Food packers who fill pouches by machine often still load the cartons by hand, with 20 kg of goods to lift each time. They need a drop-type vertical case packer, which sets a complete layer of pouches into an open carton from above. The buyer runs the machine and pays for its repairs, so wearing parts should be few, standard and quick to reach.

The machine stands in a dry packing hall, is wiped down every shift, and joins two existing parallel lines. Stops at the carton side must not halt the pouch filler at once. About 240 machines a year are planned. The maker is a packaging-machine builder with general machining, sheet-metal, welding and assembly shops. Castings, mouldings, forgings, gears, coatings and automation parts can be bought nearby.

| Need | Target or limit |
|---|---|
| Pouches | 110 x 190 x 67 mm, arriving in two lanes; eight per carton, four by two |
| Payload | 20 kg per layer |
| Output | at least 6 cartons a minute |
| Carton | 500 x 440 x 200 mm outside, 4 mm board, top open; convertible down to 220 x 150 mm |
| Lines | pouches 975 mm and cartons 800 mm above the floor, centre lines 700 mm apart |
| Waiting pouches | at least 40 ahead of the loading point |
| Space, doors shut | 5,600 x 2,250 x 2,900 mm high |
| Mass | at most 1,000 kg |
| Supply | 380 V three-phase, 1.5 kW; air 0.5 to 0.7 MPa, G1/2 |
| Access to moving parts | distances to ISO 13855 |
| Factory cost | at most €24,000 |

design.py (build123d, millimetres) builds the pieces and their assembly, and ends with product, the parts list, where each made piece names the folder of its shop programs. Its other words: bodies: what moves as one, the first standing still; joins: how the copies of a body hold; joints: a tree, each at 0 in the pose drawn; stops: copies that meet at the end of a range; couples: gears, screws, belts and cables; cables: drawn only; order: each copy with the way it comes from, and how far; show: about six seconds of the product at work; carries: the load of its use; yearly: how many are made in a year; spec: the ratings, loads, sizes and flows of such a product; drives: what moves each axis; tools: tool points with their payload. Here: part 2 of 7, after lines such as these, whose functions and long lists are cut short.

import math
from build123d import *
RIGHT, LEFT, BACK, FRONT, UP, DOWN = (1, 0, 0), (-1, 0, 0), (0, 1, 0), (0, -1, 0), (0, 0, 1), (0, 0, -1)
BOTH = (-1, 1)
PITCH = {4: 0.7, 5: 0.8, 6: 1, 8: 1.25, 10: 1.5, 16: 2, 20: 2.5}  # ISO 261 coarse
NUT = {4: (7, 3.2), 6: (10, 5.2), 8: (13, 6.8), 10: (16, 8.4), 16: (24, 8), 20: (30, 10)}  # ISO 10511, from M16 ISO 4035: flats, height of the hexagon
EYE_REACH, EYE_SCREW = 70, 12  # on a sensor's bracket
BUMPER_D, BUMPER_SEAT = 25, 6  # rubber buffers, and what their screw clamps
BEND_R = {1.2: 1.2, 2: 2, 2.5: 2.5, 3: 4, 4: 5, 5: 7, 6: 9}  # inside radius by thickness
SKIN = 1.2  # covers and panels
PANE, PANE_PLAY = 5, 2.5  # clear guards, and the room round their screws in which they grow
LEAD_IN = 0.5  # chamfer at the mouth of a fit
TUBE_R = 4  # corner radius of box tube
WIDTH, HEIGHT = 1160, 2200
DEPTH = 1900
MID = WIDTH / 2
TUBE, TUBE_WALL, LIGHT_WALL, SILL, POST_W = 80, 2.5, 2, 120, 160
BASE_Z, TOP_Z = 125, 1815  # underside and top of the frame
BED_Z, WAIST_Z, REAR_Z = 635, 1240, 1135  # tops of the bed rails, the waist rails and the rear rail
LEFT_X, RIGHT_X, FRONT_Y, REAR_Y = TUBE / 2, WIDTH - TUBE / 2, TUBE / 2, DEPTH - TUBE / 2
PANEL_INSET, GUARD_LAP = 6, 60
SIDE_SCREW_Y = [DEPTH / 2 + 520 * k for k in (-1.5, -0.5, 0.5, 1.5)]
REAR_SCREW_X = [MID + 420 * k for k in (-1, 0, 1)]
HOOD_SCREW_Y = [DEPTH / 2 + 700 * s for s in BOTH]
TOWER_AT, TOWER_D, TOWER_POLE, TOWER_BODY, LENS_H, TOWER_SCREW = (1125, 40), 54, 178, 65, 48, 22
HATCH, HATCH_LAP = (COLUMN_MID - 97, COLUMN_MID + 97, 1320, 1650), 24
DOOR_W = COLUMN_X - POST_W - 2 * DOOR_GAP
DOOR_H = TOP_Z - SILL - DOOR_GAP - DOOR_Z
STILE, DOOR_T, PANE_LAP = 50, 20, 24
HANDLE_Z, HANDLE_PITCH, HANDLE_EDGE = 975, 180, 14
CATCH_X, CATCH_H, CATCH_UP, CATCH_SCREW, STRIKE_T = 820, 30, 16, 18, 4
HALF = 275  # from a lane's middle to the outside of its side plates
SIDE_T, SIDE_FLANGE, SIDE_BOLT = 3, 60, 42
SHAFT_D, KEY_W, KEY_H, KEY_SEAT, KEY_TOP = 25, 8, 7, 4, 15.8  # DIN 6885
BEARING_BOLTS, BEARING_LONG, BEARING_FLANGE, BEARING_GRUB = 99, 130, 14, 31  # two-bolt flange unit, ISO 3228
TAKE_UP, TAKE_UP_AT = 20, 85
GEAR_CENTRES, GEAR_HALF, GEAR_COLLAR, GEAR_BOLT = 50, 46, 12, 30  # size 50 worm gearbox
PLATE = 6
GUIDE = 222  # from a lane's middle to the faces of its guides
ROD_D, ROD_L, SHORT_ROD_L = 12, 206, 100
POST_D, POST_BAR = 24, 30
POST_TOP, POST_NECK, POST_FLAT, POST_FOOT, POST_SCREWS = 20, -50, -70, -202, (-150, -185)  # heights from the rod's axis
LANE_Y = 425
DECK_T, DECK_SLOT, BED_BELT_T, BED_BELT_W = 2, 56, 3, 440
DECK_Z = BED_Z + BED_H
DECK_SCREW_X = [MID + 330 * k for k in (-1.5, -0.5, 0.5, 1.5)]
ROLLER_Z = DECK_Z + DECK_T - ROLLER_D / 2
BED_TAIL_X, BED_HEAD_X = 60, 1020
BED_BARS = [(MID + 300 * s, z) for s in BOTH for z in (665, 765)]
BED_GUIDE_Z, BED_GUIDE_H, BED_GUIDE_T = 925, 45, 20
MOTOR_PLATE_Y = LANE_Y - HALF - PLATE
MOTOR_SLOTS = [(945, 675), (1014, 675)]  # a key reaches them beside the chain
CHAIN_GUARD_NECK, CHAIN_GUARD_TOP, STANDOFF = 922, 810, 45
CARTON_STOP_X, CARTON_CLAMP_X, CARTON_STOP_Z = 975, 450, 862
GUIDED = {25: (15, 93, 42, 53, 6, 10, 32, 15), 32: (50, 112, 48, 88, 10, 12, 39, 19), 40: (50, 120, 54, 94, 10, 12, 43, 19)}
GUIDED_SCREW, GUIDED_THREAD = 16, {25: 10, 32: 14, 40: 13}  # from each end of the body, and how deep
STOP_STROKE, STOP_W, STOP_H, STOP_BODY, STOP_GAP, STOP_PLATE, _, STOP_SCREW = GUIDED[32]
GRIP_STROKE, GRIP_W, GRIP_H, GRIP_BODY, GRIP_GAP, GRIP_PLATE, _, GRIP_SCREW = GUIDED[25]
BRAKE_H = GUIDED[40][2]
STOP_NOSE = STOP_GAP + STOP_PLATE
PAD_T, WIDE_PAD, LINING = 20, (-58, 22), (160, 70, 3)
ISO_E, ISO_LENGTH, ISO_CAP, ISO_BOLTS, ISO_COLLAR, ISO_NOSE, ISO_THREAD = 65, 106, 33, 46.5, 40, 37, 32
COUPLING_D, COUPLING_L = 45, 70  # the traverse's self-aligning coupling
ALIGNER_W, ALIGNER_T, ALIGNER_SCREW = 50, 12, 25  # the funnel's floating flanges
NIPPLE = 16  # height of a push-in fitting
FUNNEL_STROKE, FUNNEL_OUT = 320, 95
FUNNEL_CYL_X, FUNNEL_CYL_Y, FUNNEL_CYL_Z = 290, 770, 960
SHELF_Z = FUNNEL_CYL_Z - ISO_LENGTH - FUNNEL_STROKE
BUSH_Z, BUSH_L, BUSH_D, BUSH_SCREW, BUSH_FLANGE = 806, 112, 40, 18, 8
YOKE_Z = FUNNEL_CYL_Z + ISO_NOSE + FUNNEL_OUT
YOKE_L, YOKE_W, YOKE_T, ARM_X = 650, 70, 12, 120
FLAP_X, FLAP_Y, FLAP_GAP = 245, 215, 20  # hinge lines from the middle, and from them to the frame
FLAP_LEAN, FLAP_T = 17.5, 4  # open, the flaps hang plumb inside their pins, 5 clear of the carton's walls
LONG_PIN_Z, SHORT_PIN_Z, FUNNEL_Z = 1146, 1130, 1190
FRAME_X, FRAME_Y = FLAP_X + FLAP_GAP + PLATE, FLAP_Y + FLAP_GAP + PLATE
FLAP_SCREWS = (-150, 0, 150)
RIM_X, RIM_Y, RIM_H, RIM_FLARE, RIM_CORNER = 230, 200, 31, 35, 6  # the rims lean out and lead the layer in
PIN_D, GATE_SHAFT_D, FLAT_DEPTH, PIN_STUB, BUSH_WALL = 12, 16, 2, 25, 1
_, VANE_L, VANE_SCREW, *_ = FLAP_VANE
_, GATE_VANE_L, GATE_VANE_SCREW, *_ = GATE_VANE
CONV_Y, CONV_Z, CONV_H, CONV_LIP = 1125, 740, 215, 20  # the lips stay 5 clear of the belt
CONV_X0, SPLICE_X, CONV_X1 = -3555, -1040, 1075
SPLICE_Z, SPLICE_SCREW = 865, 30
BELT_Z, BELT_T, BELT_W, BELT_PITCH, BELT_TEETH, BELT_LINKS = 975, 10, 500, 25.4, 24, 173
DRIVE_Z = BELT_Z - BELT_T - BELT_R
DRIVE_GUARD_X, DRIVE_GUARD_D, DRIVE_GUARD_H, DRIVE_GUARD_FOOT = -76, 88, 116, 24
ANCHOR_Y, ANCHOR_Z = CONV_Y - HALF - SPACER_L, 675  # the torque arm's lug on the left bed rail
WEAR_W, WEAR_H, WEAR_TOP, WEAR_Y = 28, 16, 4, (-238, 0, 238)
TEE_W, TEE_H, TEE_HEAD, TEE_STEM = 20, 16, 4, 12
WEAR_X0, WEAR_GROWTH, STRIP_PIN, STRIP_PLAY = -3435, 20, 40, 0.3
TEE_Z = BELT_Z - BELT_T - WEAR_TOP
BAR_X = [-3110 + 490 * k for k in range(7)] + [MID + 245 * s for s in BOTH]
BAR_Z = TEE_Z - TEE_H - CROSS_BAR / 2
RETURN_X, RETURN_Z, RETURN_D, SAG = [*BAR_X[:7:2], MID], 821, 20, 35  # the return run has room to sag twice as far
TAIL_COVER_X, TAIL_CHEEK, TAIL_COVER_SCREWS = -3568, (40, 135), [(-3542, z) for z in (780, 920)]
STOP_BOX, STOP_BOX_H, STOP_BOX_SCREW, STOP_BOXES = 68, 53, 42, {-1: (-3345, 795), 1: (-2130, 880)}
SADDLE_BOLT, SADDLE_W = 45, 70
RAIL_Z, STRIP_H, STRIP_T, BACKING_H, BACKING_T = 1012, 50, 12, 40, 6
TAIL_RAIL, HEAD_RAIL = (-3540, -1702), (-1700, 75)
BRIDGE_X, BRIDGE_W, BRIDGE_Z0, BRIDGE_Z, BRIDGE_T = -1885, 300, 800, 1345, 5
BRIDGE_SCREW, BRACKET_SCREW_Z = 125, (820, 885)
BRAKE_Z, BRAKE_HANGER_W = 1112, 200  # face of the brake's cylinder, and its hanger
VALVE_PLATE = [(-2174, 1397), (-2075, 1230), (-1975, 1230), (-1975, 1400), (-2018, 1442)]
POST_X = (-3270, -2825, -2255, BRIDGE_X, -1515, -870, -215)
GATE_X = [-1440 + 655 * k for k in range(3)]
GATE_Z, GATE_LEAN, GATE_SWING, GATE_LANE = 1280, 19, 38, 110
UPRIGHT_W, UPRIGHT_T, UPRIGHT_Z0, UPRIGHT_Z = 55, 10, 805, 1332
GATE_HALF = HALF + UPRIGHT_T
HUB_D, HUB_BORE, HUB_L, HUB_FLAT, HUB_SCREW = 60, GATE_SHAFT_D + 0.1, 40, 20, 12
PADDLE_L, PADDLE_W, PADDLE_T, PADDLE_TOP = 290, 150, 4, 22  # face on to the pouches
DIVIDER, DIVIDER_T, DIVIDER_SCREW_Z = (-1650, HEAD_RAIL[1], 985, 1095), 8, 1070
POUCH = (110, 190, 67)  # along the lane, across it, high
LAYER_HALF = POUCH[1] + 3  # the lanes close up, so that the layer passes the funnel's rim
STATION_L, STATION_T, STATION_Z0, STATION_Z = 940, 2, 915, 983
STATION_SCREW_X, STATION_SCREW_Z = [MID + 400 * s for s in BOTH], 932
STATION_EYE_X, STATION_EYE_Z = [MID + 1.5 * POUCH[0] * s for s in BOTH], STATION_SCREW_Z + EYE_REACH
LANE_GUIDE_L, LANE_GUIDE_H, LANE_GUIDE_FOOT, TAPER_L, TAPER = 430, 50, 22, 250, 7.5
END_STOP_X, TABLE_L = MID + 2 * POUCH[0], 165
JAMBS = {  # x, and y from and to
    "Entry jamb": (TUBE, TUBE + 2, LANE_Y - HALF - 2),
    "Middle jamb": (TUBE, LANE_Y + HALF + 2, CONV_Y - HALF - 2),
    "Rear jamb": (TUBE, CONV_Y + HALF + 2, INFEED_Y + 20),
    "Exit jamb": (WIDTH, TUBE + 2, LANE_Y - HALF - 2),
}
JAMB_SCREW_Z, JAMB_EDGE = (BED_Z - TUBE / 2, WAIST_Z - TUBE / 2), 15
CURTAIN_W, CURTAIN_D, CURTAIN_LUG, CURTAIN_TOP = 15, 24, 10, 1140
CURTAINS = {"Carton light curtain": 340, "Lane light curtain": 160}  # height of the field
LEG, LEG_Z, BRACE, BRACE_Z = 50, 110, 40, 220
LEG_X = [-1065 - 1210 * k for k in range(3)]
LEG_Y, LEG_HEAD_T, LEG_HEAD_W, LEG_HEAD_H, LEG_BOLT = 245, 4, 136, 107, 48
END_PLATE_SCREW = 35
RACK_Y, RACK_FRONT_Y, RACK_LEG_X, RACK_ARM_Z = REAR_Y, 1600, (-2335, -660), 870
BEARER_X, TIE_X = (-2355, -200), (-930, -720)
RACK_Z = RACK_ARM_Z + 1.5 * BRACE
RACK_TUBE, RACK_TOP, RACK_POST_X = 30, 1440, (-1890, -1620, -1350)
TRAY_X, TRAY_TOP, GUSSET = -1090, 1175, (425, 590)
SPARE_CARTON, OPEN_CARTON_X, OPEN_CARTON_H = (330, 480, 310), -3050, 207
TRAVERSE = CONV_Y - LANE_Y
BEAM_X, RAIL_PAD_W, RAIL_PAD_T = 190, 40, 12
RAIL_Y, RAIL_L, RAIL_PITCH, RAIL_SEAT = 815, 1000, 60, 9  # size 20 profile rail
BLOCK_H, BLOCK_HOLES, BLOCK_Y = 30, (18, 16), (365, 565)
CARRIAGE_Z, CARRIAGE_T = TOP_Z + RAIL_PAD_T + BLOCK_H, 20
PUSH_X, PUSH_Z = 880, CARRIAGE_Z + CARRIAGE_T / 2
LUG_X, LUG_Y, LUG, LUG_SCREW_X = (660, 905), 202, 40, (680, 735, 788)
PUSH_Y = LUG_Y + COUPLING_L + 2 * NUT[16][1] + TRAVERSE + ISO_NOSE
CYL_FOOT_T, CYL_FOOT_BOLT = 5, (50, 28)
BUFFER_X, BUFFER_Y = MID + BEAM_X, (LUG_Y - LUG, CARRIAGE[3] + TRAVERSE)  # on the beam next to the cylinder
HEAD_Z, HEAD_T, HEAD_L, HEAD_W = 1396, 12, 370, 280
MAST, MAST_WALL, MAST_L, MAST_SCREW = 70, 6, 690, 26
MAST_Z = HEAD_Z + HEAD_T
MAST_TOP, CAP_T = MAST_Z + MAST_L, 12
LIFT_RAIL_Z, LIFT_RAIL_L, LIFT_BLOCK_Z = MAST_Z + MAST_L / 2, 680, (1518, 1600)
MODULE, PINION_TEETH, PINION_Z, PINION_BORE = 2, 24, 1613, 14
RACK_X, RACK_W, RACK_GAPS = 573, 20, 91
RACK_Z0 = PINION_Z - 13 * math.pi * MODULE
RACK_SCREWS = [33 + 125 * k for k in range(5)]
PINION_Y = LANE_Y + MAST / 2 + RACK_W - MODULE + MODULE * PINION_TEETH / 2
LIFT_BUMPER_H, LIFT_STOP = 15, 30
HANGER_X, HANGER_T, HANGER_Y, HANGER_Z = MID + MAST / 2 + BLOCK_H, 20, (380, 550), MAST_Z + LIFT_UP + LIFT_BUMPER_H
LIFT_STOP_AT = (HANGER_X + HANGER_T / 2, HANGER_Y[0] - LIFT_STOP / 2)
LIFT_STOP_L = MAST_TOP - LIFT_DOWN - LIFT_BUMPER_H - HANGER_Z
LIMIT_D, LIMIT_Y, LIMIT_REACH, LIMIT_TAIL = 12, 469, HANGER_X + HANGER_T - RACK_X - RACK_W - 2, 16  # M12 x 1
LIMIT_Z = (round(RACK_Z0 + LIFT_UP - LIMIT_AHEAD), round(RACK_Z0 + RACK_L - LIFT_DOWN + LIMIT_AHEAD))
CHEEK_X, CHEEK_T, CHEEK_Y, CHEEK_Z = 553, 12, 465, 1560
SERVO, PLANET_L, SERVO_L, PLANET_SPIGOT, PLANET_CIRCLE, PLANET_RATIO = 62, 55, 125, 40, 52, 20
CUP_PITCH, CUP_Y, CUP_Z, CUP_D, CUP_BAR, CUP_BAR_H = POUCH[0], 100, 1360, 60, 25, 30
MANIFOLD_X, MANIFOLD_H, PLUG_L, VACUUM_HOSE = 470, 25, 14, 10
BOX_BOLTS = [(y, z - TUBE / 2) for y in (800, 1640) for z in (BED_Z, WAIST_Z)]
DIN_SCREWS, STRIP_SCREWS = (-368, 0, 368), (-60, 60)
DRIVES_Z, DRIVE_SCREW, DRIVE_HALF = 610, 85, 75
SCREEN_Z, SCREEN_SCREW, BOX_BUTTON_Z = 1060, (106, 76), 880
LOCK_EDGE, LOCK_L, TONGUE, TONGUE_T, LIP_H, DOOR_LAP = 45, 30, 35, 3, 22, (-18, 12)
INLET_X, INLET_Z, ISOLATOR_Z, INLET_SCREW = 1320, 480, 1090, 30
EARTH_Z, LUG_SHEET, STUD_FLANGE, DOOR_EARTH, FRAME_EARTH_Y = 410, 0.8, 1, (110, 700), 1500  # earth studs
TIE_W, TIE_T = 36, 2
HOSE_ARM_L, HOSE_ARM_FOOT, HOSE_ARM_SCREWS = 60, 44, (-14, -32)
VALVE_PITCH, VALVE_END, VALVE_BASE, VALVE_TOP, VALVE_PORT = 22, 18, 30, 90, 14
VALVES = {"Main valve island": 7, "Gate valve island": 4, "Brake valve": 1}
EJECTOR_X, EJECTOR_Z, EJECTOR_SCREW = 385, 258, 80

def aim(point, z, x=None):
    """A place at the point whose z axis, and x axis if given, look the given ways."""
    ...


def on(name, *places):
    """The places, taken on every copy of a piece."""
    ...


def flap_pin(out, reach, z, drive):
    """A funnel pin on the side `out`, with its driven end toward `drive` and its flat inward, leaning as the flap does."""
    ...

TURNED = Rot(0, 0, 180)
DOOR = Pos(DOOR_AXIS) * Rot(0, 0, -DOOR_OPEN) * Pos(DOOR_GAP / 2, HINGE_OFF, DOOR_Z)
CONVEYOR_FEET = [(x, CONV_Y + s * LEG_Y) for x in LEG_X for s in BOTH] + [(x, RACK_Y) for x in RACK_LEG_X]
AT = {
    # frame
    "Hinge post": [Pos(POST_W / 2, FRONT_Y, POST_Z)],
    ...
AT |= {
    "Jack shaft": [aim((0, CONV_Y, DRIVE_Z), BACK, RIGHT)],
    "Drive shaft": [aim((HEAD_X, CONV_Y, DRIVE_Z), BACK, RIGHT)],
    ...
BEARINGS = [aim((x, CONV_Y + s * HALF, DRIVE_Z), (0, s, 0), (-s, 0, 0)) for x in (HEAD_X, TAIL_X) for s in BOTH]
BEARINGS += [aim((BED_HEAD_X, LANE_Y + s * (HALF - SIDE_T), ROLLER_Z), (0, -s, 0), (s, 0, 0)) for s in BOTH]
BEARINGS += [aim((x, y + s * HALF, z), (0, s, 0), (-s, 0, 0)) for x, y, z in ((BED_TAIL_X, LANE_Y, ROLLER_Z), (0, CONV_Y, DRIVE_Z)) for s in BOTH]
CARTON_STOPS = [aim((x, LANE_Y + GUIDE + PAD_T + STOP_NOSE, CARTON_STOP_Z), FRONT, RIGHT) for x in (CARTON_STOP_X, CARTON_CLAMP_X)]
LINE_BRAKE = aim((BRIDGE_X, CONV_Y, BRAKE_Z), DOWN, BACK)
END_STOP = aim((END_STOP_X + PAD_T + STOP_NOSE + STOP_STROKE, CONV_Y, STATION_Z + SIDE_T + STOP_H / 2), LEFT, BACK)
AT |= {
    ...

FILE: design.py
    "Bridge side": [Pos(BRIDGE_X, CONV_Y + s * HALF, BRIDGE_Z) * Rot(0, 0, 90 + 90 * s) for s in BOTH],
    "Bridge top": [Pos(BRIDGE_X, CONV_Y, BRIDGE_Z)],
    "Brake hanger": [Pos(BRIDGE_X + BRAKE_H / 2, CONV_Y, BRIDGE_Z)],
    **{name: [LINE_BRAKE] for name in ("Brake cylinder", "Brake slide")},
    "Wide pad": [LINE_BRAKE * Pos(0, 0, STOP_NOSE), END_STOP * Pos(0, 0, STOP_NOSE + STOP_STROKE)],
    "Valve plate": [Pos(VALVE_PLATE[2][0], CONV_Y - HALF - BRIDGE_T - SIDE_T, VALVE_PLATE[2][1])],
    "Gate upright": [Pos(x, CONV_Y - HALF - UPRIGHT_T / 2, GATE_Z) for x in GATE_X],
    "Gate drive upright": [Pos(x, CONV_Y + HALF + UPRIGHT_T / 2, GATE_Z) for x in GATE_X],
    "Gate tie": [Pos(x, CONV_Y, UPRIGHT_Z) for x in GATE_X],
    "Gate shaft": [aim((x, CONV_Y, GATE_Z), BACK, RIGHT) * Rot(0, 0, -GATE_LEAN) for x in GATE_X],
    "Divider hanger": [Pos(x, CONV_Y + DIVIDER_T / 2, UPRIGHT_Z) for x in GATE_X],
    "Lane divider": [Pos(0, CONV_Y - DIVIDER_T / 2, DIVIDER[2])],
    "Guide shelf": [Pos(MID, CONV_Y + s * HALF, STATION_Z) * Rot(0, 0, 90 + 90 * s) for s in BOTH],
    "Lane guide": [Pos(MID, CONV_Y + s * LAYER_HALF, STATION_Z) * Rot(0, 0, 90 + 90 * s) for s in BOTH],
    "Lead in guide": [Pos(MID - LANE_GUIDE_L / 2 - 3, CONV_Y + s * LAYER_HALF, STATION_Z) * Rot(0, 0, -s * TAPER) * Pos(-TAPER_L / 2, 0, 0) * Rot(0, 0, 90 + 90 * s) for s in BOTH],
    "Stop table": [Pos(MID + (STATION_L - TABLE_L) / 2, CONV_Y, STATION_Z)],
    "Station plate": [Pos(MID, CONV_Y + HALF + STATION_T, STATION_Z)],
    "Open carton": [Pos(OPEN_CARTON_X, CONV_Y, BELT_Z)],
    # stand and blank rack
    "Leg": [Pos(*p, LEG_Z) for p in CONVEYOR_FEET[:6]],
    "Rack leg": [Pos(*p, LEG_Z) for p in CONVEYOR_FEET[6:]],
    "Leg head": [Pos(x, CONV_Y + s * (LEG_Y + LEG / 2 + LEG_HEAD_T), CONV_Z) * Rot(0, 0, 90 + 90 * s) for x in LEG_X for s in BOTH],
    "Leg tie": [Pos(x, CONV_Y - LEG_Y + LEG / 2, BRACE_Z) for x in LEG_X],
    "Long brace": [Pos(x + BRACE / 2, CONV_Y, BRACE_Z) for x in LEG_X[1:]],
    "End brace": [Pos(LEG_X[0] + BRACE / 2, CONV_Y, BRACE_Z)],
    "Rear tail brace": [Pos(LEG_X[2] - BRACE / 2, RACK_Y, BRACE_Z + BRACE)],
    "Rear middle brace": [Pos(RACK_LEG_X[0] + LEG / 2, RACK_Y, BRACE_Z + BRACE)],
    "Rear end brace": [Pos(RACK_LEG_X[1] + LEG / 2, RACK_Y, BRACE_Z + BRACE)],
    "Shelf tie": [Pos(x, CONV_Y + BRACE / 2, BRACE_Z) for x in TIE_X],
    "Tail tie": [Pos(LEG_X[2], CONV_Y + LEG_Y + LEG / 2, BRACE_Z)],
    "Rack arm": [Pos(x, CONV_Y + HALF + PLATE, RACK_ARM_Z) for x in RACK_LEG_X],
    "End plate": [aim((0, CONV_Y, BRACE_Z), LEFT, BACK), aim((0, RACK_Y, BRACE_Z + BRACE), LEFT, UP)] + [aim((x, CONV_Y + HALF, RACK_ARM_Z), BACK, RIGHT) for x in RACK_LEG_X],
    "Bearer": [Pos(BEARER_X[0], y, RACK_ARM_Z + BRACE) for y in (RACK_FRONT_Y, RACK_Y)],
    "Gusset": [Pos(RACK_LEG_X[1] + LEG / 2, RACK_Y - 1, RACK_Z - BRACE)],
    "Rack shelf": [Pos(RACK_POST_X[0], RACK_FRONT_Y + BRACE / 2, RACK_Z - PANEL_INSET)],
    "Rack post": [Pos(x, y, RACK_Z) for y in (RACK_FRONT_Y, RACK_Y) for x in RACK_POST_X],
    "Rack rail": [Pos(RACK_POST_X[0] - RACK_TUBE / 2, y, RACK_TOP - RACK_TUBE / 2) for y in (RACK_FRONT_Y, RACK_Y)],
    "Rack tie": [Pos(x, RACK_FRONT_Y + RACK_TUBE / 2, z - RACK_TUBE / 2) for x, z in ((RACK_POST_X[0], RACK_TOP), (RACK_POST_X[2], RACK_TOP), (TRAY_X, TRAY_TOP))],
    "Rack back": [Pos(RACK_POST_X[0], RACK_Y + RACK_TUBE / 2, RACK_Z)],
    "Tray post": [Pos(TRAY_X, y, RACK_Z) for y in (RACK_FRONT_Y, RACK_Y)],
    "Tray rail": [Pos(RACK_POST_X[2] + RACK_TUBE / 2, y, TRAY_TOP - RACK_TUBE / 2) for y in (RACK_FRONT_Y, RACK_Y)],
    "Tube plug": [aim((x, y, RACK_ARM_Z + BRACE), way, UP) for y in (RACK_FRONT_Y, RACK_Y) for x, way in zip(BEARER_X, (LEFT, RIGHT))]
    + [aim((x, RACK_Y + BRACE / 2, BRACE_Z), BACK, UP) for x in (*TIE_X, LEG_X[2])]
    + [aim((LEG_X[2] - BRACE / 2, RACK_Y, BRACE_Z + BRACE), LEFT, UP)],
    "Leg insert": [aim((*p, LEG_Z), DOWN, RIGHT) for p in CONVEYOR_FEET],
    "Conveyor foot": [Pos(*p, 0) for p in CONVEYOR_FEET],
    "Conveyor foot stud": [Pos(*p, 0) for p in CONVEYOR_FEET],
    "Lock nut M16": [aim((*p, LEG_Z - 4), DOWN) for p in CONVEYOR_FEET],
    "Spare carton": [Pos(sum(TIE_X) / 2, 1490, BRACE_Z + BRACE / 2)],
    # funnel
    "Funnel bracket": [Pos(MID, LANE_Y + HALF, SHELF_Z)],
    "Funnel cylinder": [Pos(MID + s * FUNNEL_CYL_X, FUNNEL_CYL_Y, FUNNEL_CYL_Z) * Rot(0, 0, 90 * s) for s in BOTH],
    "Ball bush": [Pos(MID, FUNNEL_CYL_Y, BUSH_Z), aim((MID, FUNNEL_CYL_Y, SHELF_Z + BUSH_FLANGE), DOWN, RIGHT)],
    "Rod aligner": [Pos(MID + s * FUNNEL_CYL_X, FUNNEL_CYL_Y, YOKE_Z + YOKE_T) for s in BOTH],
    "Funnel rod": [aim((MID, FUNNEL_CYL_Y, YOKE_Z), DOWN)],
    "Funnel yoke": [Pos(MID, FUNNEL_CYL_Y, YOKE_Z)],
    "Funnel arm": [Pos(MID + s * ARM_X - PLATE / 2, LANE_Y + FRAME_Y, FUNNEL_Z) for s in BOTH],
    "Funnel front bar": [Pos(MID, LANE_Y - FRAME_Y, FUNNEL_Z)],
    "Funnel rear bar": [Pos(MID, LANE_Y + FRAME_Y - PLATE, FUNNEL_Z)],
    "Funnel side bar": [Pos(MID - FRAME_X, LANE_Y, FUNNEL_Z), Pos(MID + FRAME_X, LANE_Y, FUNNEL_Z) * TURNED],
    "Long rim": [Pos(MID, LANE_Y + s * RIM_Y, FUNNEL_Z) * Rot(0, 0, 90 + 90 * s) for s in BOTH],
    "Short rim": [Pos(MID + s * RIM_X, LANE_Y, FUNNEL_Z) * Rot(0, 0, 90 * s) for s in BOTH],
    "Long flap pin": [flap_pin(FRONT, FLAP_Y, LONG_PIN_Z, LEFT), flap_pin(BACK, FLAP_Y, LONG_PIN_Z, RIGHT)],
    "Short flap pin": [flap_pin(way, FLAP_X, SHORT_PIN_Z, BACK) for way in (LEFT, RIGHT)],
    # traverse
    "Traverse rail": [Pos(MID + s * BEAM_X, RAIL_Y, TOP_Z + RAIL_PAD_T) * Rot(0, 0, 90) for s in BOTH],
    "Rail block": [Pos(MID + s * BEAM_X, y, TOP_Z + RAIL_PAD_T) * Rot(0, 0, 90) for s in BOTH for y in BLOCK_Y] + [aim((MID + MAST / 2, LANE_Y, z), RIGHT, UP) for z in LIFT_BLOCK_Z],
    "Carriage plate": [Pos(MID, LANE_Y, CARRIAGE_Z)],
    "Carriage lug": [Pos(PUSH_X, LUG_Y - LUG / 2, PUSH_Z)],
    "Traverse cylinder": [aim((PUSH_X, PUSH_Y, PUSH_Z), FRONT, RIGHT)],
    "Cylinder foot": [Pos(PUSH_X, PUSH_Y, TOP_Z), Pos(PUSH_X, PUSH_Y + ISO_LENGTH + TRAVERSE, TOP_Z) * TURNED],
    "Shock absorber": [aim((BUFFER_X, y, PUSH_Z), way) for y, way in zip(BUFFER_Y, (BACK, FRONT))],
    "Rod coupling": [aim((PUSH_X, LUG_Y + NUT[16][1], PUSH_Z), BACK)],
    # lift and head
    "Hanger plate": [Pos(HANGER_X, LANE_Y, CARRIAGE_Z)],
    "Hanger cheek": [Pos(CHEEK_X, PINION_Y, PINION_Z)],
    "Hanger back": [Pos(CHEEK_X, HANGER_Y[1], CARRIAGE_Z)],
    "Lift stop": [Pos(*LIFT_STOP_AT, HANGER_Z)],
    "Lift bumper": [aim((*LIFT_STOP_AT, HANGER_Z), DOWN), Pos(*LIFT_STOP_AT, HANGER_Z + LIFT_STOP_L)],
    "Limit switch": [aim((HANGER_X + HANGER_T, LIMIT_Y, z), LEFT) for z in LIMIT_Z],
    **{name: [aim((CHEEK_X, PINION_Y, PINION_Z), RIGHT, BACK)] for name in ("Planetary case", "Planetary output", "Planetary input")},
    **{name: [aim((CHEEK_X - PLANET_L, PINION_Y, PINION_Z), RIGHT, BACK)] for name in ("Servo motor", "Servo rotor")},
    "Pinion": [aim((RACK_X, PINION_Y, PINION_Z), RIGHT, BACK)],
    "Pinion washer": [aim((RACK_X + RACK_W, PINION_Y, PINION_Z), RIGHT)],
    "Lift column": [Pos(MID, LANE_Y, MAST_Z)],
    "Column cap": [Pos(MID, LANE_Y, MAST_TOP)],
    "Lift rail": [aim((MID + MAST / 2, LANE_Y, LIFT_RAIL_Z), RIGHT, UP)],
    "Lift rack": [Pos(RACK_X + RACK_W / 2, LANE_Y + MAST / 2 + RACK_W / 2, RACK_Z0)],
    "Head plate": [Pos(MID, LANE_Y, HEAD_Z)],
    "Fixed cup bar": [Pos(MID, LANE_Y + s * CUP_Y, CUP_Z) for s in BOTH],
    "Sliding cup bar": [Pos(MID + s * 1.5 * CUP_PITCH, LANE_Y, CUP_Z) for s in BOTH],
    "Grip cylinder": [aim((MID + s * (1.5 * CUP_PITCH - CUP_BAR / 2 - GRIP_PLATE - GRIP_GAP), LANE_Y, HEAD_Z - GRIP_H / 2), (s, 0, 0), (0, s, 0)) for s in BOTH],
    "Cup fitting": [Pos(MID + k * CUP_PITCH, LANE_Y + s * CUP_Y, CUP_Z) for k in (-1.5, -0.5, 0.5, 1.5) for s in BOTH],
    "Push in fitting": [Pos(MID + k * CUP_PITCH, LANE_Y + s * CUP_Y, HEAD_Z if abs(k) < 1 else CUP_Z + CUP_BAR_H) for k in (-1.5, -0.5, 0.5, 1.5) for s in BOTH],
    "Vacuum manifold": [Pos(MANIFOLD_X, LANE_Y, MAST_Z), Pos(WIDTH - MANIFOLD_X, LANE_Y, MAST_Z)],
}
PINS = [(place, half) for name, half in (("Long flap pin", FRAME_X), ("Short flap pin", FRAME_Y), ("Gate shaft", GATE_HALF)) for place in AT[name]]
FLAPS = [aim((pin * Pos(PIN_D / 2 - FLAT_DEPTH, 0, 0)).position, pin.x_axis.direction, Vector(UP).cross(pin.x_axis.direction)) for pin, _ in PINS[:4]]
AT |= {
    "Lock tongue": on("Lock insert", Pos(0, 0, -LOCK_L - TONGUE_T)),
    "Star knob": on("Guide post", Pos(0, 0, ROD_D / 2)),
    "Funnel piston": on("Funnel cylinder", Pos(0, 0, FUNNEL_OUT)),
    "Traverse piston": on("Traverse cylinder", Pos(0, 0, TRAVERSE)),
    "Long flap": FLAPS[:2],
    "Short flap": FLAPS[2:],
    **{name: [pin * aim((0, 0, s * (half - wall)), (0, 0, s)) for pin, half in pins for s in BOTH] for name, pins, wall in (("Pin bush", PINS[:4], PLATE), ("Gate bush", PINS[4:], UPRIGHT_T))},
    **{name: [aim((pin * Pos(0, 0, half)).position, pin.z_axis.direction, UP) for pin, half in pins] for name, pins in (("Vane actuator", PINS[:4]), ("Gate actuator", PINS[4:]))},
    **{name: [pin * Pos(0, 0, half) for pin, half in pins] for name, pins in (("Vane hub", PINS[:4]), ("Gate vane hub", PINS[4:]))},
    "Spring pin": on("Gate shaft", *[aim((0, 0, s * GATE_LANE), FRONT) for s in BOTH]),
    "Gate hub": on("Gate shaft", *[Pos(0, 0, s * GATE_LANE) for s in BOTH]),
    "Gate paddle": on("Gate shaft", *[aim((HUB_FLAT, 0, s * GATE_LANE), RIGHT, BACK) for s in BOTH]),
    "Grip slide": AT["Grip cylinder"],
    "Blanking plug": [AT["Vacuum manifold"][1] * Pos(0, 0, MANIFOLD_H + NIPPLE)],
    "Stop button": AT["Stop button"] + on("Stop box", Pos(0, 0, STOP_BOX_H)),
    # The carton's eye; one over each lane at each gate; the station's, front and rear; the bridge's
    "Photo eye": on("Eye bracket", aim((EYE_REACH, 0, SIDE_T), DOWN))
    + [aim((x, CONV_Y + HALF + STATION_T + SIDE_T, STATION_EYE_Z), FRONT) for x in STATION_EYE_X]
    + [aim((BRIDGE_X - POUCH[0], CONV_Y + s * GATE_LANE, BRIDGE_Z + BRIDGE_T), DOWN) for s in BOTH],
    "Suction cup": AT["Cup fitting"],
    "Rod nut": on("Rod aligner", Pos(0, 0, ALIGNER_T)) + on("Rod coupling", Pos(0, 0, COUPLING_L)),
    "Rod lock nut": on("Rod coupling", Pos(0, 0, -NUT[16][1])),
    "Brake lining": [AT["Wide pad"][0] * Pos(s * GATE_LANE, sum(WIDE_PAD) / 2, PAD_T) for s in BOTH],
    **{name: on("Earth stud", Pos(0, 0, STUD_FLANGE + k * LUG_SHEET)) for k, name in enumerate(("Lock washer", "Earth lug", "Earth nut"))},
}


# ======== Fastenings. The holes in the pieces follow from these screws.
# Nuts have a nylon insert or are paired. The flanged screws have a nylon patch, and go in dry and only snug on the clear panes.
# Every other screw goes in with medium-strength threadlocker.


def seats(way, points):
    """Places for screws that are driven the given way, with their heads on the points."""
    return [aim(point, -Vector(way)) for point in points]


def square(a, b, z):
    """Four screws driven down a piece's z, on the corners of a rectangle."""
    return [Pos(i * a, j * b, z) for i in BOTH for j in BOTH]


def inward(middle, off, spots):
    """Screws driven toward a lane's middle from both sides, at the spots (x, z)."""
    return [seat for s in BOTH for seat in seats((0, -s, 0), [(x, middle + s * off, z) for x, z in spots])]


def guided_mount(bore, t):
    """Screws through a plate of thickness t into the back of a guided cylinder."""
    _, _, high, long, *_, half = GUIDED[bore]
    return seats(FRONT, [(s * half, high / 2 + t, z) for s in BOTH for z in (-GUIDED_SCREW, GUIDED_SCREW - long)])


PANE_SCREW = STILE - PANE_LAP / 2
POST_SEATS = seats(BACK, [(0, 0, z) for z in POST_SCREWS])
BRIDGE_POSTS = [k for k in range(2 * len(POST_X)) if POST_X[k % len(POST_X)] == BRIDGE_X]
BEARING_SEATS = [Pos(s * BEARING_BOLTS / 2, 0, BEARING_FLANGE) for s in BOTH]
BEARING_GRUBS = on("Bearing ring", aim((0, SHAFT_D / 2 + 6, BEARING_GRUB), BACK))
JACK_SCREWS = on("Take up block", aim((50 - TAKE_UP_AT + BEARING_LONG / 2, -TAKE_UP / 2, 0), RIGHT))
WHEEL_GRUBS = [AT[f"{owner} worm wheel"][0] * aim((0, SHAFT_D / 2 + 6, -GEAR_HALF - GEAR_COLLAR / 2), BACK) for owner in ("Conveyor", "Bed")]
VANE_SEATS = on("Vane actuator", *[Pos(s * VANE_SCREW, 0, VANE_L) for s in BOTH])
HUB_SEATS = on("Vane hub", Pos(0, 0, VANE_L + 1))
PAD_SEATS = [slide * Pos(s * STOP_SCREW, 0, STOP_NOSE + PAD_T) for slide in AT["Stop slide"] + AT["Brake slide"] for s in BOTH]
EYE_SEATS = on("Eye bracket", *[Pos(0, s * EYE_SCREW, SIDE_T) for s in BOTH])
BLOCK_SEATS = on("Rail block", *square(*BLOCK_HOLES, BLOCK_H + CARRIAGE_T))
PLANET_SCREW = PLANET_CIRCLE / 2 * math.cos(math.radians(45))


def rail_holes(length):
    count = int((length - 14) // RAIL_PITCH) + 1
    return [(k - (count - 1) / 2) * RAIL_PITCH for k in range(count)]


SCREWS = {  # what it fastens: head, thread, length, places, and the grip if a nut goes on it
    # cabinet
    "hood": ("Cap", 6, 10, seats(UP, [(x, y, TOP_Z - TUBE_WALL) for x in (LEFT_X, RIGHT_X) for y in HOOD_SCREW_Y])),
    "tower": ("Cap", 4, 16, on("Tower base", *[Pos(s * TOWER_SCREW, 0, 8) for s in BOTH]), 8 + SKIN),
    "left guard": ("Flanged", 6, 16, seats(RIGHT, [(-PANE, y, z - TUBE / 2) for y in SIDE_SCREW_Y for z in (WAIST_Z, TOP_Z)])),
    "rear guard": ("Flanged", 6, 16, seats(FRONT, [(x, DEPTH + PANE, z - TUBE / 2) for x in REAR_SCREW_X for z in (REAR_Z, TOP_Z)])),
    "hatch": ("Button", 5, 10, seats(FRONT, [(x, TUBE + SKIN, z) for x in (HATCH[0] - HATCH_LAP / 2, HATCH[1] + HATCH_LAP / 2) for z in HATCH[2:]])),
    "column rail": ("Button", 4, 8, on("Short top hat rail", *[Pos(x, 0, 1) for x in STRIP_SCREWS]), 1 + SKIN),
    "column box": ("Cap", 4, 16, [AT["Sensor box"][0] * Pos(s * 72, 0, 8) for s in BOTH], 8 + SKIN),
    "pane": ("Flanged", 5, 16, [DOOR * seat for seat in seats(FRONT, [(x, DOOR_T + PANE, DOOR_H / 2 + 420 * k) for x in (PANE_SCREW, DOOR_W - PANE_SCREW) for k in (-1.5, -0.5, 0.5, 1.5)])]),
    "handle": ("Cap", 6, 12, on("Door handle", *seats(UP, [(s * HANDLE_PITCH / 2, 0, -LIGHT_WALL) for s in BOTH]))),
    "strike": ("Countersunk", 5, 16, on("Strike", Pos(0, 0, STRIKE_T))),
    "door switch": ("Cap", 5, 40, on("Door switch", *[Pos(s * CATCH_SCREW, 13, CATCH_H) for s in BOTH])),
    "door bumpers": ("Cap", 5, 16, on("Door bumper", Pos(0, 0, BUMPER_SEAT))),
    **{name: ("Button", 5, 10, seats(LEFT, [(x + SKIN, y, z) for z in JAMB_SCREW_Z for y in (y0 + JAMB_EDGE, y1 - JAMB_EDGE)])) for name, (x, y0, y1) in JAMBS.items()},
    **{name: ("Cap", 4, 16, on(name, *[Pos(s * (high / 2 + CURTAIN_LUG), 0, 8) for s in BOTH]), 8 + SKIN) for name, high in CURTAINS.items()},
    "cabinet": ("Cap", 8, 100, seats(RIGHT, [(WIDTH - TUBE, y, z) for y, z in BOX_BOLTS])),
    "top hat rail": ("Button", 4, 10, on("Top hat rail", *[Pos(x, 0, 1) for x in DIN_SCREWS])),
    "drives": ("Button", 4, 10, [drive * Pos(0, s * DRIVE_SCREW, 3) for drive in AT["Frequency drive"] + AT["Servo drive"] + AT["Braking resistor"] for s in BOTH]),
    "mains": ("Cap", 4, 16, [part * Pos(s * INLET_SCREW, s * INLET_SCREW, 8) for part in AT["Mains inlet"] + AT["Isolator"] for s in BOTH], 8 + SKIN),
    "screen": ("Button", 4, 8, on("Touchscreen", *[Rot(180, 0, 0) * seat for seat in square(*SCREEN_SCREW, SKIN)])),
    "lock": ("Flanged", 6, 12, on("Lock tongue", aim((0, 0, 0), DOWN))),
    "service unit": ("Button", 6, 16, on("Air service unit", *[Pos(0, s * END_PLATE_SCREW, 5) for s in BOTH])),
    **{name: ("Cap", 5, 40, on(name, *[Pos(s * (count * VALVE_PITCH + VALVE_END) / 2, 0, VALVE_BASE) for s in BOTH])) for name, count in VALVES.items()},
    "ejector": ("Button", 5, 12, on("Ejector", *[Pos(s * EJECTOR_SCREW, 0, 4) for s in BOTH])),
    # carton bed
    "bed": ("Cap", 8, 100, seats(DOWN, [(x, LANE_Y + s * (HALF - SIDE_BOLT), BED_Z + SIDE_T) for x in (LEFT_X, RIGHT_X) for s in BOTH]), SIDE_T + TUBE),
    "bed bars": ("Button", 8, 20, seats(BACK, [(x, LANE_Y - HALF, z) for x, z in BED_BARS])),
    "funnel bracket": ("Cap", 8, 25, seats(FRONT, [(x, LANE_Y + HALF + PLATE, z) for x, z in BED_BARS])),
    "deck": ("Button", 5, 12, seats(DOWN, [(x, LANE_Y + s * (HALF - 19), DECK_Z + DECK_T) for x in DECK_SCREW_X for s in BOTH])),
    "roller bearings": ("Cap", 10, 30, inward(LANE_Y, HALF, [(BED_HEAD_X + s * BEARING_BOLTS / 2, ROLLER_Z) for s in BOTH]), SIDE_T + BEARING_FLANGE),
    "idler bearings": ("Cap", 10, 30, [b * seat for b in BEARINGS[6:8] for seat in BEARING_SEATS], SIDE_T + BEARING_FLANGE),
    "roller grubs": ("Set", 6, 6, BEARING_GRUBS[4:6]),
    "idler grubs": ("Set", 6, 6, BEARING_GRUBS[6:8]),
    "bed jacks": ("Cap", 8, 50, JACK_SCREWS[2:]),
    "motor plate": ("Cap", 8, 20, seats(BACK, [(x, MOTOR_PLATE_Y, z) for x, z in MOTOR_SLOTS]), PLATE + SIDE_T),
    "bed motor": ("Cap", 8, 60, on("Spacer", aim((0, 0, -PLATE), DOWN))),
    "bed wheel grub": ("Set", 6, 6, WHEEL_GRUBS[1:]),
    **{name: ("Set", 6, 16, [place * aim((0, SHAFT_D / 2 + 16, 14), BACK)]) for name, place in zip(("motor sprocket", "roller sprocket", "jack sprocket", "head sprocket"), AT["Chain sprocket"] + AT["Head sprocket"])},
    "chain guard": ("Button", 6, 12, on("Standoff", Pos(0, 0, STANDOFF + SKIN))),
    "bed posts": ("Cap", 6, 25, [post * seat for post in AT["Guide post"][-4:] for seat in POST_SEATS]),
    "front guide": ("Countersunk", 8, 30, [rod * aim((0, 0, -BED_GUIDE_T), DOWN) for rod in AT["Guide rod"][:2]]),
    "rear guide": ("Countersunk", 8, 30, [rod * aim((0, 0, -BED_GUIDE_T), DOWN) for rod in AT["Guide rod"][2:]]),
    "front rod ends": ("Button", 8, 12, [rod * Pos(0, 0, ROD_L) for rod in AT["Guide rod"][:2]]),
    "rear rod ends": ("Button", 8, 12, [rod * Pos(0, 0, ROD_L) for rod in AT["Guide rod"][2:]]),
    "stop brackets": ("Cap", 6, 16, on("Stop bracket", *seats(FRONT, [(s * 36, 4, BED_GUIDE_Z - CARTON_STOP_Z - STOP_H / 2) for s in BOTH]))),
    "carton stops": ("Cap", 6, 16, [stop * seat for stop in CARTON_STOPS for seat in guided_mount(32, 4)]),
    "carton eye": ("Button", 6, 12, EYE_SEATS[:2]),
    **{name: ("Countersunk", 6, 30, PAD_SEATS[2 * k : 2 * k + 2]) for k, name in enumerate(("stop finger", "clamp pad", "end pad", "brake pad"))},

    # long conveyor
    "cross bars": ("Button", 8, 20, inward(CONV_Y, HALF, [(x, BAR_Z) for x in BAR_X])),
    "return bars": ("Button", 8, 20, inward(CONV_Y, HALF, [(x, RETURN_Z) for x in RETURN_X])),
    "splice": ("Button", 6, 10, inward(CONV_Y, HALF, [(SPLICE_X + a * SPLICE_SCREW, SPLICE_Z + b * SPLICE_SCREW) for a in BOTH for b in BOTH])),
    "carriers": ("Countersunk", 6, 30, seats(DOWN, [(x, CONV_Y + y, TEE_Z) for x in BAR_X[::2] for y in WEAR_Y])),
    "wear strips": ("Cap", 4, 16, [aim((WEAR_X0 + STRIP_PIN, CONV_Y + y + s * WEAR_W / 2, TEE_Z - TEE_H / 2), (0, s, 0)) for y, s in zip(WEAR_Y, (1, 1, -1))]),
    "jack bearings": ("Cap", 10, 30, [b * seat for b in BEARINGS[8:] for seat in BEARING_SEATS], SIDE_T + BEARING_FLANGE),
    "jack grubs": ("Set", 6, 6, BEARING_GRUBS[8:]),
    "drive bearings": ("Cap", 10, 30, [b * seat for b in BEARINGS[:2] for seat in BEARING_SEATS], SIDE_T + BEARING_FLANGE),
    "tail bearings": ("Cap", 10, 30, [b * seat for b in BEARINGS[2:4] for seat in BEARING_SEATS], SIDE_T + BEARING_FLANGE),
    "drive grubs": ("Set", 6, 6, BEARING_GRUBS[:2]),
    "tail grubs": ("Set", 6, 6, BEARING_GRUBS[2:4]),
    "drive sprockets": ("Set", 6, 16, [place * aim((0, SHAFT_D / 2 + 16, 22), BACK) for place in AT["Belt sprocket"][:4]]),
    "tail sprockets": ("Set", 6, 16, [place * aim((0, SHAFT_D / 2 + 16, 22), BACK) for place in AT["Belt sprocket"][4:]]),
    "tail jacks": ("Cap", 8, 50, JACK_SCREWS[:2]),
    "torque arm": ("Button", 8, 16, seats(FRONT, [(a * GEAR_BOLT, ANCHOR_Y, DRIVE_Z + b * GEAR_BOLT) for a in BOTH for b in BOTH])),
    "anchor": ("Cap", 8, 25, seats(FRONT, [(LEFT_X, ANCHOR_Y + PLATE, ANCHOR_Z)]), 2 * PLATE),
    "drive guard": ("Button", 5, 10, on("Drive guard", *seats(FRONT, [(DRIVE_GUARD_X - DRIVE_GUARD_FOOT / 2, SKIN, s * 35) for s in BOTH]))),
    "tail cover": ("Button", 5, 10, inward(CONV_Y, HALF + SKIN, TAIL_COVER_SCREWS)),
    "stop boxes": ("Button", 5, 12, on("Stop box", *[Pos(s * STOP_BOX_SCREW, 0, SIDE_T) for s in BOTH])),
    "drive wheel grub": ("Set", 6, 6, WHEEL_GRUBS[:1]),
    "posts": ("Cap", 6, 25, [post * seat for k, post in enumerate(AT["Guide post"][:-4]) if k not in BRIDGE_POSTS for seat in POST_SEATS]),
    "bridge posts": ("Cap", 6, 30, [AT["Guide post"][k] * seat for k in BRIDGE_POSTS for seat in POST_SEATS]),
    "guides": ("Countersunk", 6, 16, [rod * aim((0, 0, -BACKING_T), DOWN) for rod in AT["Short guide rod"]]),
    "guide strips": ("Button", 5, 16, inward(CONV_Y, GUIDE + STRIP_T + BACKING_T, [(TAIL_RAIL[1] - STRIP_PIN, RAIL_Z), (HEAD_RAIL[0] + STRIP_PIN, RAIL_Z)])),
    "bridge": ("Button", 6, 16, inward(CONV_Y, HALF + BRIDGE_T, [(BRIDGE_X + s * BRIDGE_SCREW, z) for s in BOTH for z in BRACKET_SCREW_Z])),
    "bridge top": ("Button", 5, 10, on("Bridge top", *square(BRIDGE_SCREW, HALF - 28, BRIDGE_T))),
    "brake hanger": ("Button", 5, 10, on("Brake hanger", *[Pos(x, s * (BRAKE_HANGER_W / 2 - 25), BRIDGE_T) for x in (28, 58) for s in BOTH])),
    "line brake": ("Cap", 6, 16, [LINE_BRAKE * seat for seat in guided_mount(40, BRIDGE_T)]),
    "bridge box": ("Cap", 4, 16, [AT["Sensor box"][1] * Pos(s * 72, 0, 8) for s in BOTH]),
    "valve plate": ("Button", 5, 10, on("Valve plate", *seats(BACK, [(-25, 0, z) for z in (20, 65)]))),
    "uprights": ("Button", 6, 20, inward(CONV_Y, GATE_HALF, [(x, z) for x in GATE_X for z in BRACKET_SCREW_Z])),
    "gate ties": ("Cap", 5, 20, on("Gate tie", *square(16, HALF + UPRIGHT_T / 2, UPRIGHT_T))),
    "gate actuators": ("Cap", 6, 90, on("Gate actuator", *[Pos(s * GATE_VANE_SCREW, 0, GATE_VANE_L) for s in BOTH])),
    "gate shafts": ("Cap", 5, 65, on("Gate vane hub", Pos(0, 0, GATE_VANE_L + 1))),
    "paddles": ("Button", 5, 16, on("Gate paddle", *square(HUB_SCREW, HUB_SCREW, PADDLE_T))),
    "gate eyes": ("Button", 6, 12, EYE_SEATS[2:14]),
    "divider hangers": ("Button", 5, 12, on("Divider hanger", *seats(UP, [(s * 14, 22, -SIDE_T) for s in BOTH]))),
    "divider": ("Button", 5, 16, seats(BACK, [(x + s * 14, CONV_Y - DIVIDER_T / 2, DIVIDER_SCREW_Z) for x in GATE_X for s in BOTH])),
    "leg heads": ("Cap", 8, 20, seats(UP, [(x + a * LEG_BOLT, CONV_Y + s * (HALF - SIDE_BOLT), CONV_Z - LEG_HEAD_T) for x in LEG_X for s in BOTH for a in BOTH]), LEG_HEAD_T + SIDE_T),
    "rack arms": ("Button", 6, 16, [plate * Pos(s * END_PLATE_SCREW, 0, PLATE) for plate in AT["End plate"][2:] for s in BOTH]),
    "braces": ("Button", 6, 16, [plate * Pos(s * END_PLATE_SCREW, 0, PLATE) for plate in AT["End plate"][:2] for s in BOTH]),
    "saddles": ("Cap", 8, 20, on("Saddle", *seats(UP, [(SADDLE_BOLT, s * (HALF - SIDE_BOLT), -BRIDGE_T) for s in BOTH])), BRIDGE_T + SIDE_T),
    "front shelf": ("Button", 6, 16, seats(BACK, [(x, CONV_Y - HALF - STATION_T, STATION_SCREW_Z) for x in STATION_SCREW_X])),
    "station eyes": ("Button", 6, 16, EYE_SEATS[14:]),
    "station plate": ("Button", 6, 16, seats(FRONT, [(x, CONV_Y + HALF + STATION_T + SIDE_T, STATION_SCREW_Z) for x in STATION_SCREW_X + [seat.position.X for seat in EYE_SEATS[14:]]])),
    "end stop": ("Button", 6, 12, [END_STOP * seat for seat in guided_mount(32, SIDE_T)]),
    # funnel
    "funnel cylinders": ("Cap", 8, 20, on("Funnel cylinder", *[Rot(180, 0, 0) * seat for seat in square(ISO_BOLTS / 2, ISO_BOLTS / 2, ISO_LENGTH + FUNNEL_STROKE + PLATE)])),
    "ball bush": ("Cap", 5, 16, [Pos(MID, FUNNEL_CYL_Y, z) * seat for z in (BUSH_Z, SHELF_Z) for seat in square(BUSH_SCREW, BUSH_SCREW, BUSH_FLANGE)]),
    "aligners": ("Cap", 8, 25, on("Rod aligner", *[Pos(0, s * ALIGNER_SCREW, ALIGNER_T) for s in BOTH])),
    "funnel rod": ("Cap", 10, 30, on("Funnel yoke", Pos(0, 0, YOKE_T))),
    "flaps": ("Button", 5, 12, [flap * Pos(x, 0, FLAP_T) for flap in FLAPS for x in FLAP_SCREWS]),
    "flap actuators": ("Cap", 5, 45, VANE_SEATS),
    "flap pins": ("Cap", 5, 25, HUB_SEATS),
    # traverse, lift and head
    "traverse rails": ("Cap", 5, 20, on("Traverse rail", *[Pos(x, 0, RAIL_SEAT) for x in rail_holes(RAIL_L)])),
    "carriage": ("Cap", 5, 25, BLOCK_SEATS[:16]),
    "lug": ("Cap", 8, 60, seats(BACK, [(x, LUG_Y - LUG, PUSH_Z) for x in LUG_SCREW_X])),
    "traverse cylinder": ("Cap", 8, 20, on("Cylinder foot", *[aim((0, 0, PUSH_Z - TOP_Z), FRONT, RIGHT) * seat for seat in square(ISO_BOLTS / 2, ISO_BOLTS / 2, CYL_FOOT_T)])),
    "cylinder feet": ("Cap", 8, 100, on("Cylinder foot", *[Pos(s * CYL_FOOT_BOLT[0], -CYL_FOOT_BOLT[1], CYL_FOOT_T) for s in BOTH]), CYL_FOOT_T + TUBE),
    "hanger": ("Cap", 8, 35, seats(DOWN, [(HANGER_X + HANGER_T / 2, y, CARRIAGE_Z + CARRIAGE_T) for y in (400, 465, 530)])),
    "cheek": ("Cap", 6, 35, seats(DOWN, [(CHEEK_X + CHEEK_T / 2, y, CARRIAGE_Z + CARRIAGE_T) for y in (502, 534)])),
    "hanger back": ("Cap", 6, 25, seats(FRONT, [(x, HANGER_Y[1] + CHEEK_T, z) for x in (CHEEK_X + CHEEK_T / 2, HANGER_X + HANGER_T / 2) for z in (1575, 1690, 1805)])),
    "cable arm": ("Button", 6, 12, on("Cable arm", *seats(LEFT, [(TIE_T, y, 0) for y in (-90, -55)]))),
    "hose arms": ("Button", 5, 10, on("Hose arm", *seats(RIGHT, [(-TIE_T, y, 0) for y in HOSE_ARM_SCREWS]))),
    "lift stop": ("Cap", 8, 45, on("Lift stop", *seats(BACK, [(0, -LIFT_STOP / 2, LIFT_STOP_L / 2 + s * 40) for s in BOTH]))),
    "lift bumpers": ("Cap", 5, 16, on("Lift bumper", Pos(0, 0, BUMPER_SEAT))),
    "column cap": ("Cap", 8, 25, on("Column cap", *square(MAST_SCREW, MAST_SCREW, CAP_T))),
    "lift blocks": ("Cap", 5, 25, BLOCK_SEATS[16:]),
    "gearbox": ("Cap", 5, 20, on("Planetary case", *square(PLANET_SCREW, PLANET_SCREW, CHEEK_T))),
    "servo": ("Cap", 5, 16, on("Servo motor", *[Rot(180, 0, 0) * seat for seat in square(25, 25, 8)])),
    "pinion": ("Cap", 6, 16, on("Pinion washer", Pos(0, 0, 1.6))),
    "lift rail": ("Cap", 5, 16, on("Lift rail", *[Pos(x, 0, RAIL_SEAT) for x in rail_holes(LIFT_RAIL_L)])),
    "rack": ("Cap", 6, 12, on("Lift rack", *seats(BACK, [(0, -RACK_W / 2 - MAST_WALL, z) for z in RACK_SCREWS]))),
    "head plate": ("Cap", 8, 25, on("Head plate", *[Rot(180, 0, 0) * seat for seat in square(MAST_SCREW, MAST_SCREW, 0)])),
    "grip cylinders": ("Countersunk", 6, 20, on("Grip cylinder", *guided_mount(25, HEAD_T))),
    "sliding bars": ("Cap", 6, 35, on("Grip cylinder", *[Pos(s * GRIP_SCREW, 0, GRIP_GAP + GRIP_PLATE + CUP_BAR) for s in BOTH])),
    "fixed bars": ("Cap", 6, 25, on("Fixed cup bar", *[Pos(s * 22, 0, MAST_Z - CUP_Z) for s in BOTH])),
    "manifolds": ("Cap", 5, 35, on("Vacuum manifold", *[Pos(0, s * 25, MANIFOLD_H) for s in BOTH])),
}
RIVETED = {  # fastenings that end in a rivet nut in sheet or tube, and what they clamp
    **dict.fromkeys(("left guard", "rear guard", "pane"), PANE),
    **dict.fromkeys(VALVES, VALVE_BASE),
    **dict.fromkeys(("bed posts", "posts"), POST_D / 2),
    **dict.fromkeys(("rack arms", "braces"), PLATE),
    **{"hatch": SKIN, "strike": STRIKE_T, "door switch": CATCH_H, "top hat rail": 1, "drives": 3, "service unit": 5, "ejector": 4, "deck": DECK_T},
    **{"bridge posts": POST_D / 2 + BRIDGE_T, "bridge": BRIDGE_T, "uprights": UPRIGHT_T, "divider": DIVIDER_T, "front shelf": STATION_T, "stop boxes": SIDE_T, "door bumpers": BUMPER_SEAT},
    **dict.fromkeys(("station eyes", "station plate"), STATION_T + SIDE_T),
    **dict.fromkeys((*JAMBS, "drive guard", "tail cover"), SKIN),
}
AT["Bolt sleeve"] = [seat * Pos(0, 0, -TUBE - t) for joint, t in (("bed", SIDE_T), ("cabinet", 0), ("cylinder feet", CYL_FOOT_T)) for seat in SCREWS[joint][3]]


def enlist(name, places):
    """Adds copies of a standard part, and gives their names."""
    first = len(AT.setdefault(name, []))
    AT[name] += places
    return [f"{name}-{first + k + 1}" for k in range(len(places))]


SCREW_COPIES, NUT_COPIES = {}, {}
for joint, (head, thread, long, spots, *grip) in SCREWS.items():
    SCREW_COPIES[joint] = enlist(f"{head} screw M{thread}x{long}", spots)
    NUT_COPIES[joint] = enlist(f"Nut M{thread}", [spot * aim((0, 0, -grip[0]), DOWN) for spot in spots]) if grip else []
RIVET_COPIES = {joint: enlist(f"Rivet nut M{SCREWS[joint][1]}", [spot * Pos(0, 0, -grip) for spot in SCREWS[joint][3]]) for joint, grip in RIVETED.items()}


# ======== Features that many pieces share

CUT = Mode.SUBTRACT
RISING, SINKING = (Align.CENTER, Align.CENTER, Align.MIN), (Align.CENTER, Align.CENTER, Align.MAX)
ACROSS = {"X": Plane.YZ, "Y": Plane.ZX, "Z": Plane.XY}


def front_view(name):
    """The plane y = 0 of a piece, for a sketch in the machine's x and z. It looks toward -y."""
    x, _, z = AT[name][0].position
    return Plane((-x, 0, -z), RIGHT, FRONT)


def side_view(name):
    """The plane x = 0 of a piece, for a sketch in the machine's y and z."""
    _, y, z = AT[name][0].position
    return Plane((0, -y, -z), BACK, RIGHT)


def top_view(name):
    """The plane z = 0 of a piece, for a sketch in the machine's x and y."""
    x, y, _ = AT[name][0].position
    return Plane((-x, -y, 0), RIGHT, UP)


def rect(a0, a1, b0, b1, r=0, mode=Mode.ADD):
    with Locations(((a0 + a1) / 2, (b0 + b1) / 2)):
        if r:
            RectangleRounded(abs(a1 - a0), abs(b1 - b0), r, mode=mode)
        else:
            Rectangle(abs(a1 - a0), abs(b1 - b0), mode=mode)


def outline(points, mode=Mode.ADD):
    turn = sum(a[0] * b[1] - a[1] * b[0] for a, b in zip(points, [*points[1:], points[0]]))
    Polygon(*(points if turn > 0 else points[::-1]), align=None, mode=mode)


def rounds(d, *spots):
    with Locations(*spots):
        Circle(d / 2, mode=CUT)


def block(x0, x1, y0, y1, z0, z1, mode=Mode.ADD):
    with Locations(((x0 + x1) / 2, (y0 + y1) / 2, (z0 + z1) / 2)):
        Box(abs(x1 - x0), abs(y1 - y0), abs(z1 - z0), mode=mode)


def disc(d, z0, z1, mode=Mode.ADD):
    with Locations((0, 0, (z0 + z1) / 2)):
        Cylinder(d / 2, abs(z1 - z0), mode=mode)


def pegs(d, length, way, *starts, mode=Mode.ADD):
    with Locations(*[aim(start, way) for start in starts]):
        Cylinder(d / 2, length, align=RISING, mode=mode)


def hexagon(flats, z0, z1, mode=Mode.ADD):
    with BuildSketch(Plane.XY.offset(z0)) as section:
        RegularPolygon(flats / 2, 6, major_radius=False)
    extrude(section.sketch, z1 - z0, mode=mode)


def turned(*points):
    """Revolves a profile of (radius, z) about z."""
    with BuildSketch(Plane.XZ) as section:
        outline(points)
    revolve(section.sketch, Axis.Z)


def tube(axis, length, w, h=None, wall=TUBE_WALL):
    """Box tube from the origin along the axis; w lies along the next axis."""
    with BuildSketch(ACROSS[axis]) as section:
        RectangleRounded(w, h or w, TUBE_R)
        RectangleRounded(w - 2 * wall, (h or w) - 2 * wall, TUBE_R - wall, mode=CUT)
    extrude(section.sketch, length)


def folded(plane, points, t, start, end):
    """Bent sheet. The points run along one face, the metal lies to their left, and it reaches from start to end off the plane."""
    face = [Vector(p) for p in points]
    left = [Vector(UP).cross((b - a).normalized()) for a, b in zip(face, face[1:])]
    other = [p + n * t for p, n in zip(face, [left[0], *((a + b) / (1 + a.dot(b)) for a, b in zip(left, left[1:])), left[-1]])]
    with BuildSketch(plane.offset(start)) as section:
        outline([(p.X, p.Y) for p in face + other[::-1]])
        for k in range(1, len(face) - 1):
            outer, inner = (face[k], other[k]) if left[k - 1].cross(left[k]).Z > 0 else (other[k], face[k])
            fillet(section.vertices().sort_by_distance(inner)[0], BEND_R[t])
            fillet(section.vertices().sort_by_distance(outer)[0], BEND_R[t] + t)
    extrude(section.sketch, end - start, dir=plane.z_dir)


def blind_thread(d, reach):
    """A tapped blind hole down z for a screw that reaches so far: thread, tap drill and drill point."""
    thread = reach + math.ceil(1.5 * PITCH[d])
    deep, core = thread + math.ceil(1.6 * PITCH[d]), round(d - PITCH[d], 1) / 2
    Cylinder(d / 2, thread, align=SINKING, mode=CUT)
    Cylinder(core, deep, align=SINKING, mode=CUT)
    with Locations((0, 0, -deep)):
        Cone(0, core, core * math.tan(math.radians(31)), align=SINKING, mode=CUT)


def lead_in(part, d, axis, side=0):
    """Chamfers the round edges of this diameter at the low (0) or the high (-1) end of the axis."""
    chamfer(part.edges().filter_by(GeomType.CIRCLE).filter_by(lambda edge: abs(2 * edge.radius - d) < 0.01).group_by(axis)[side], LEAD_IN)
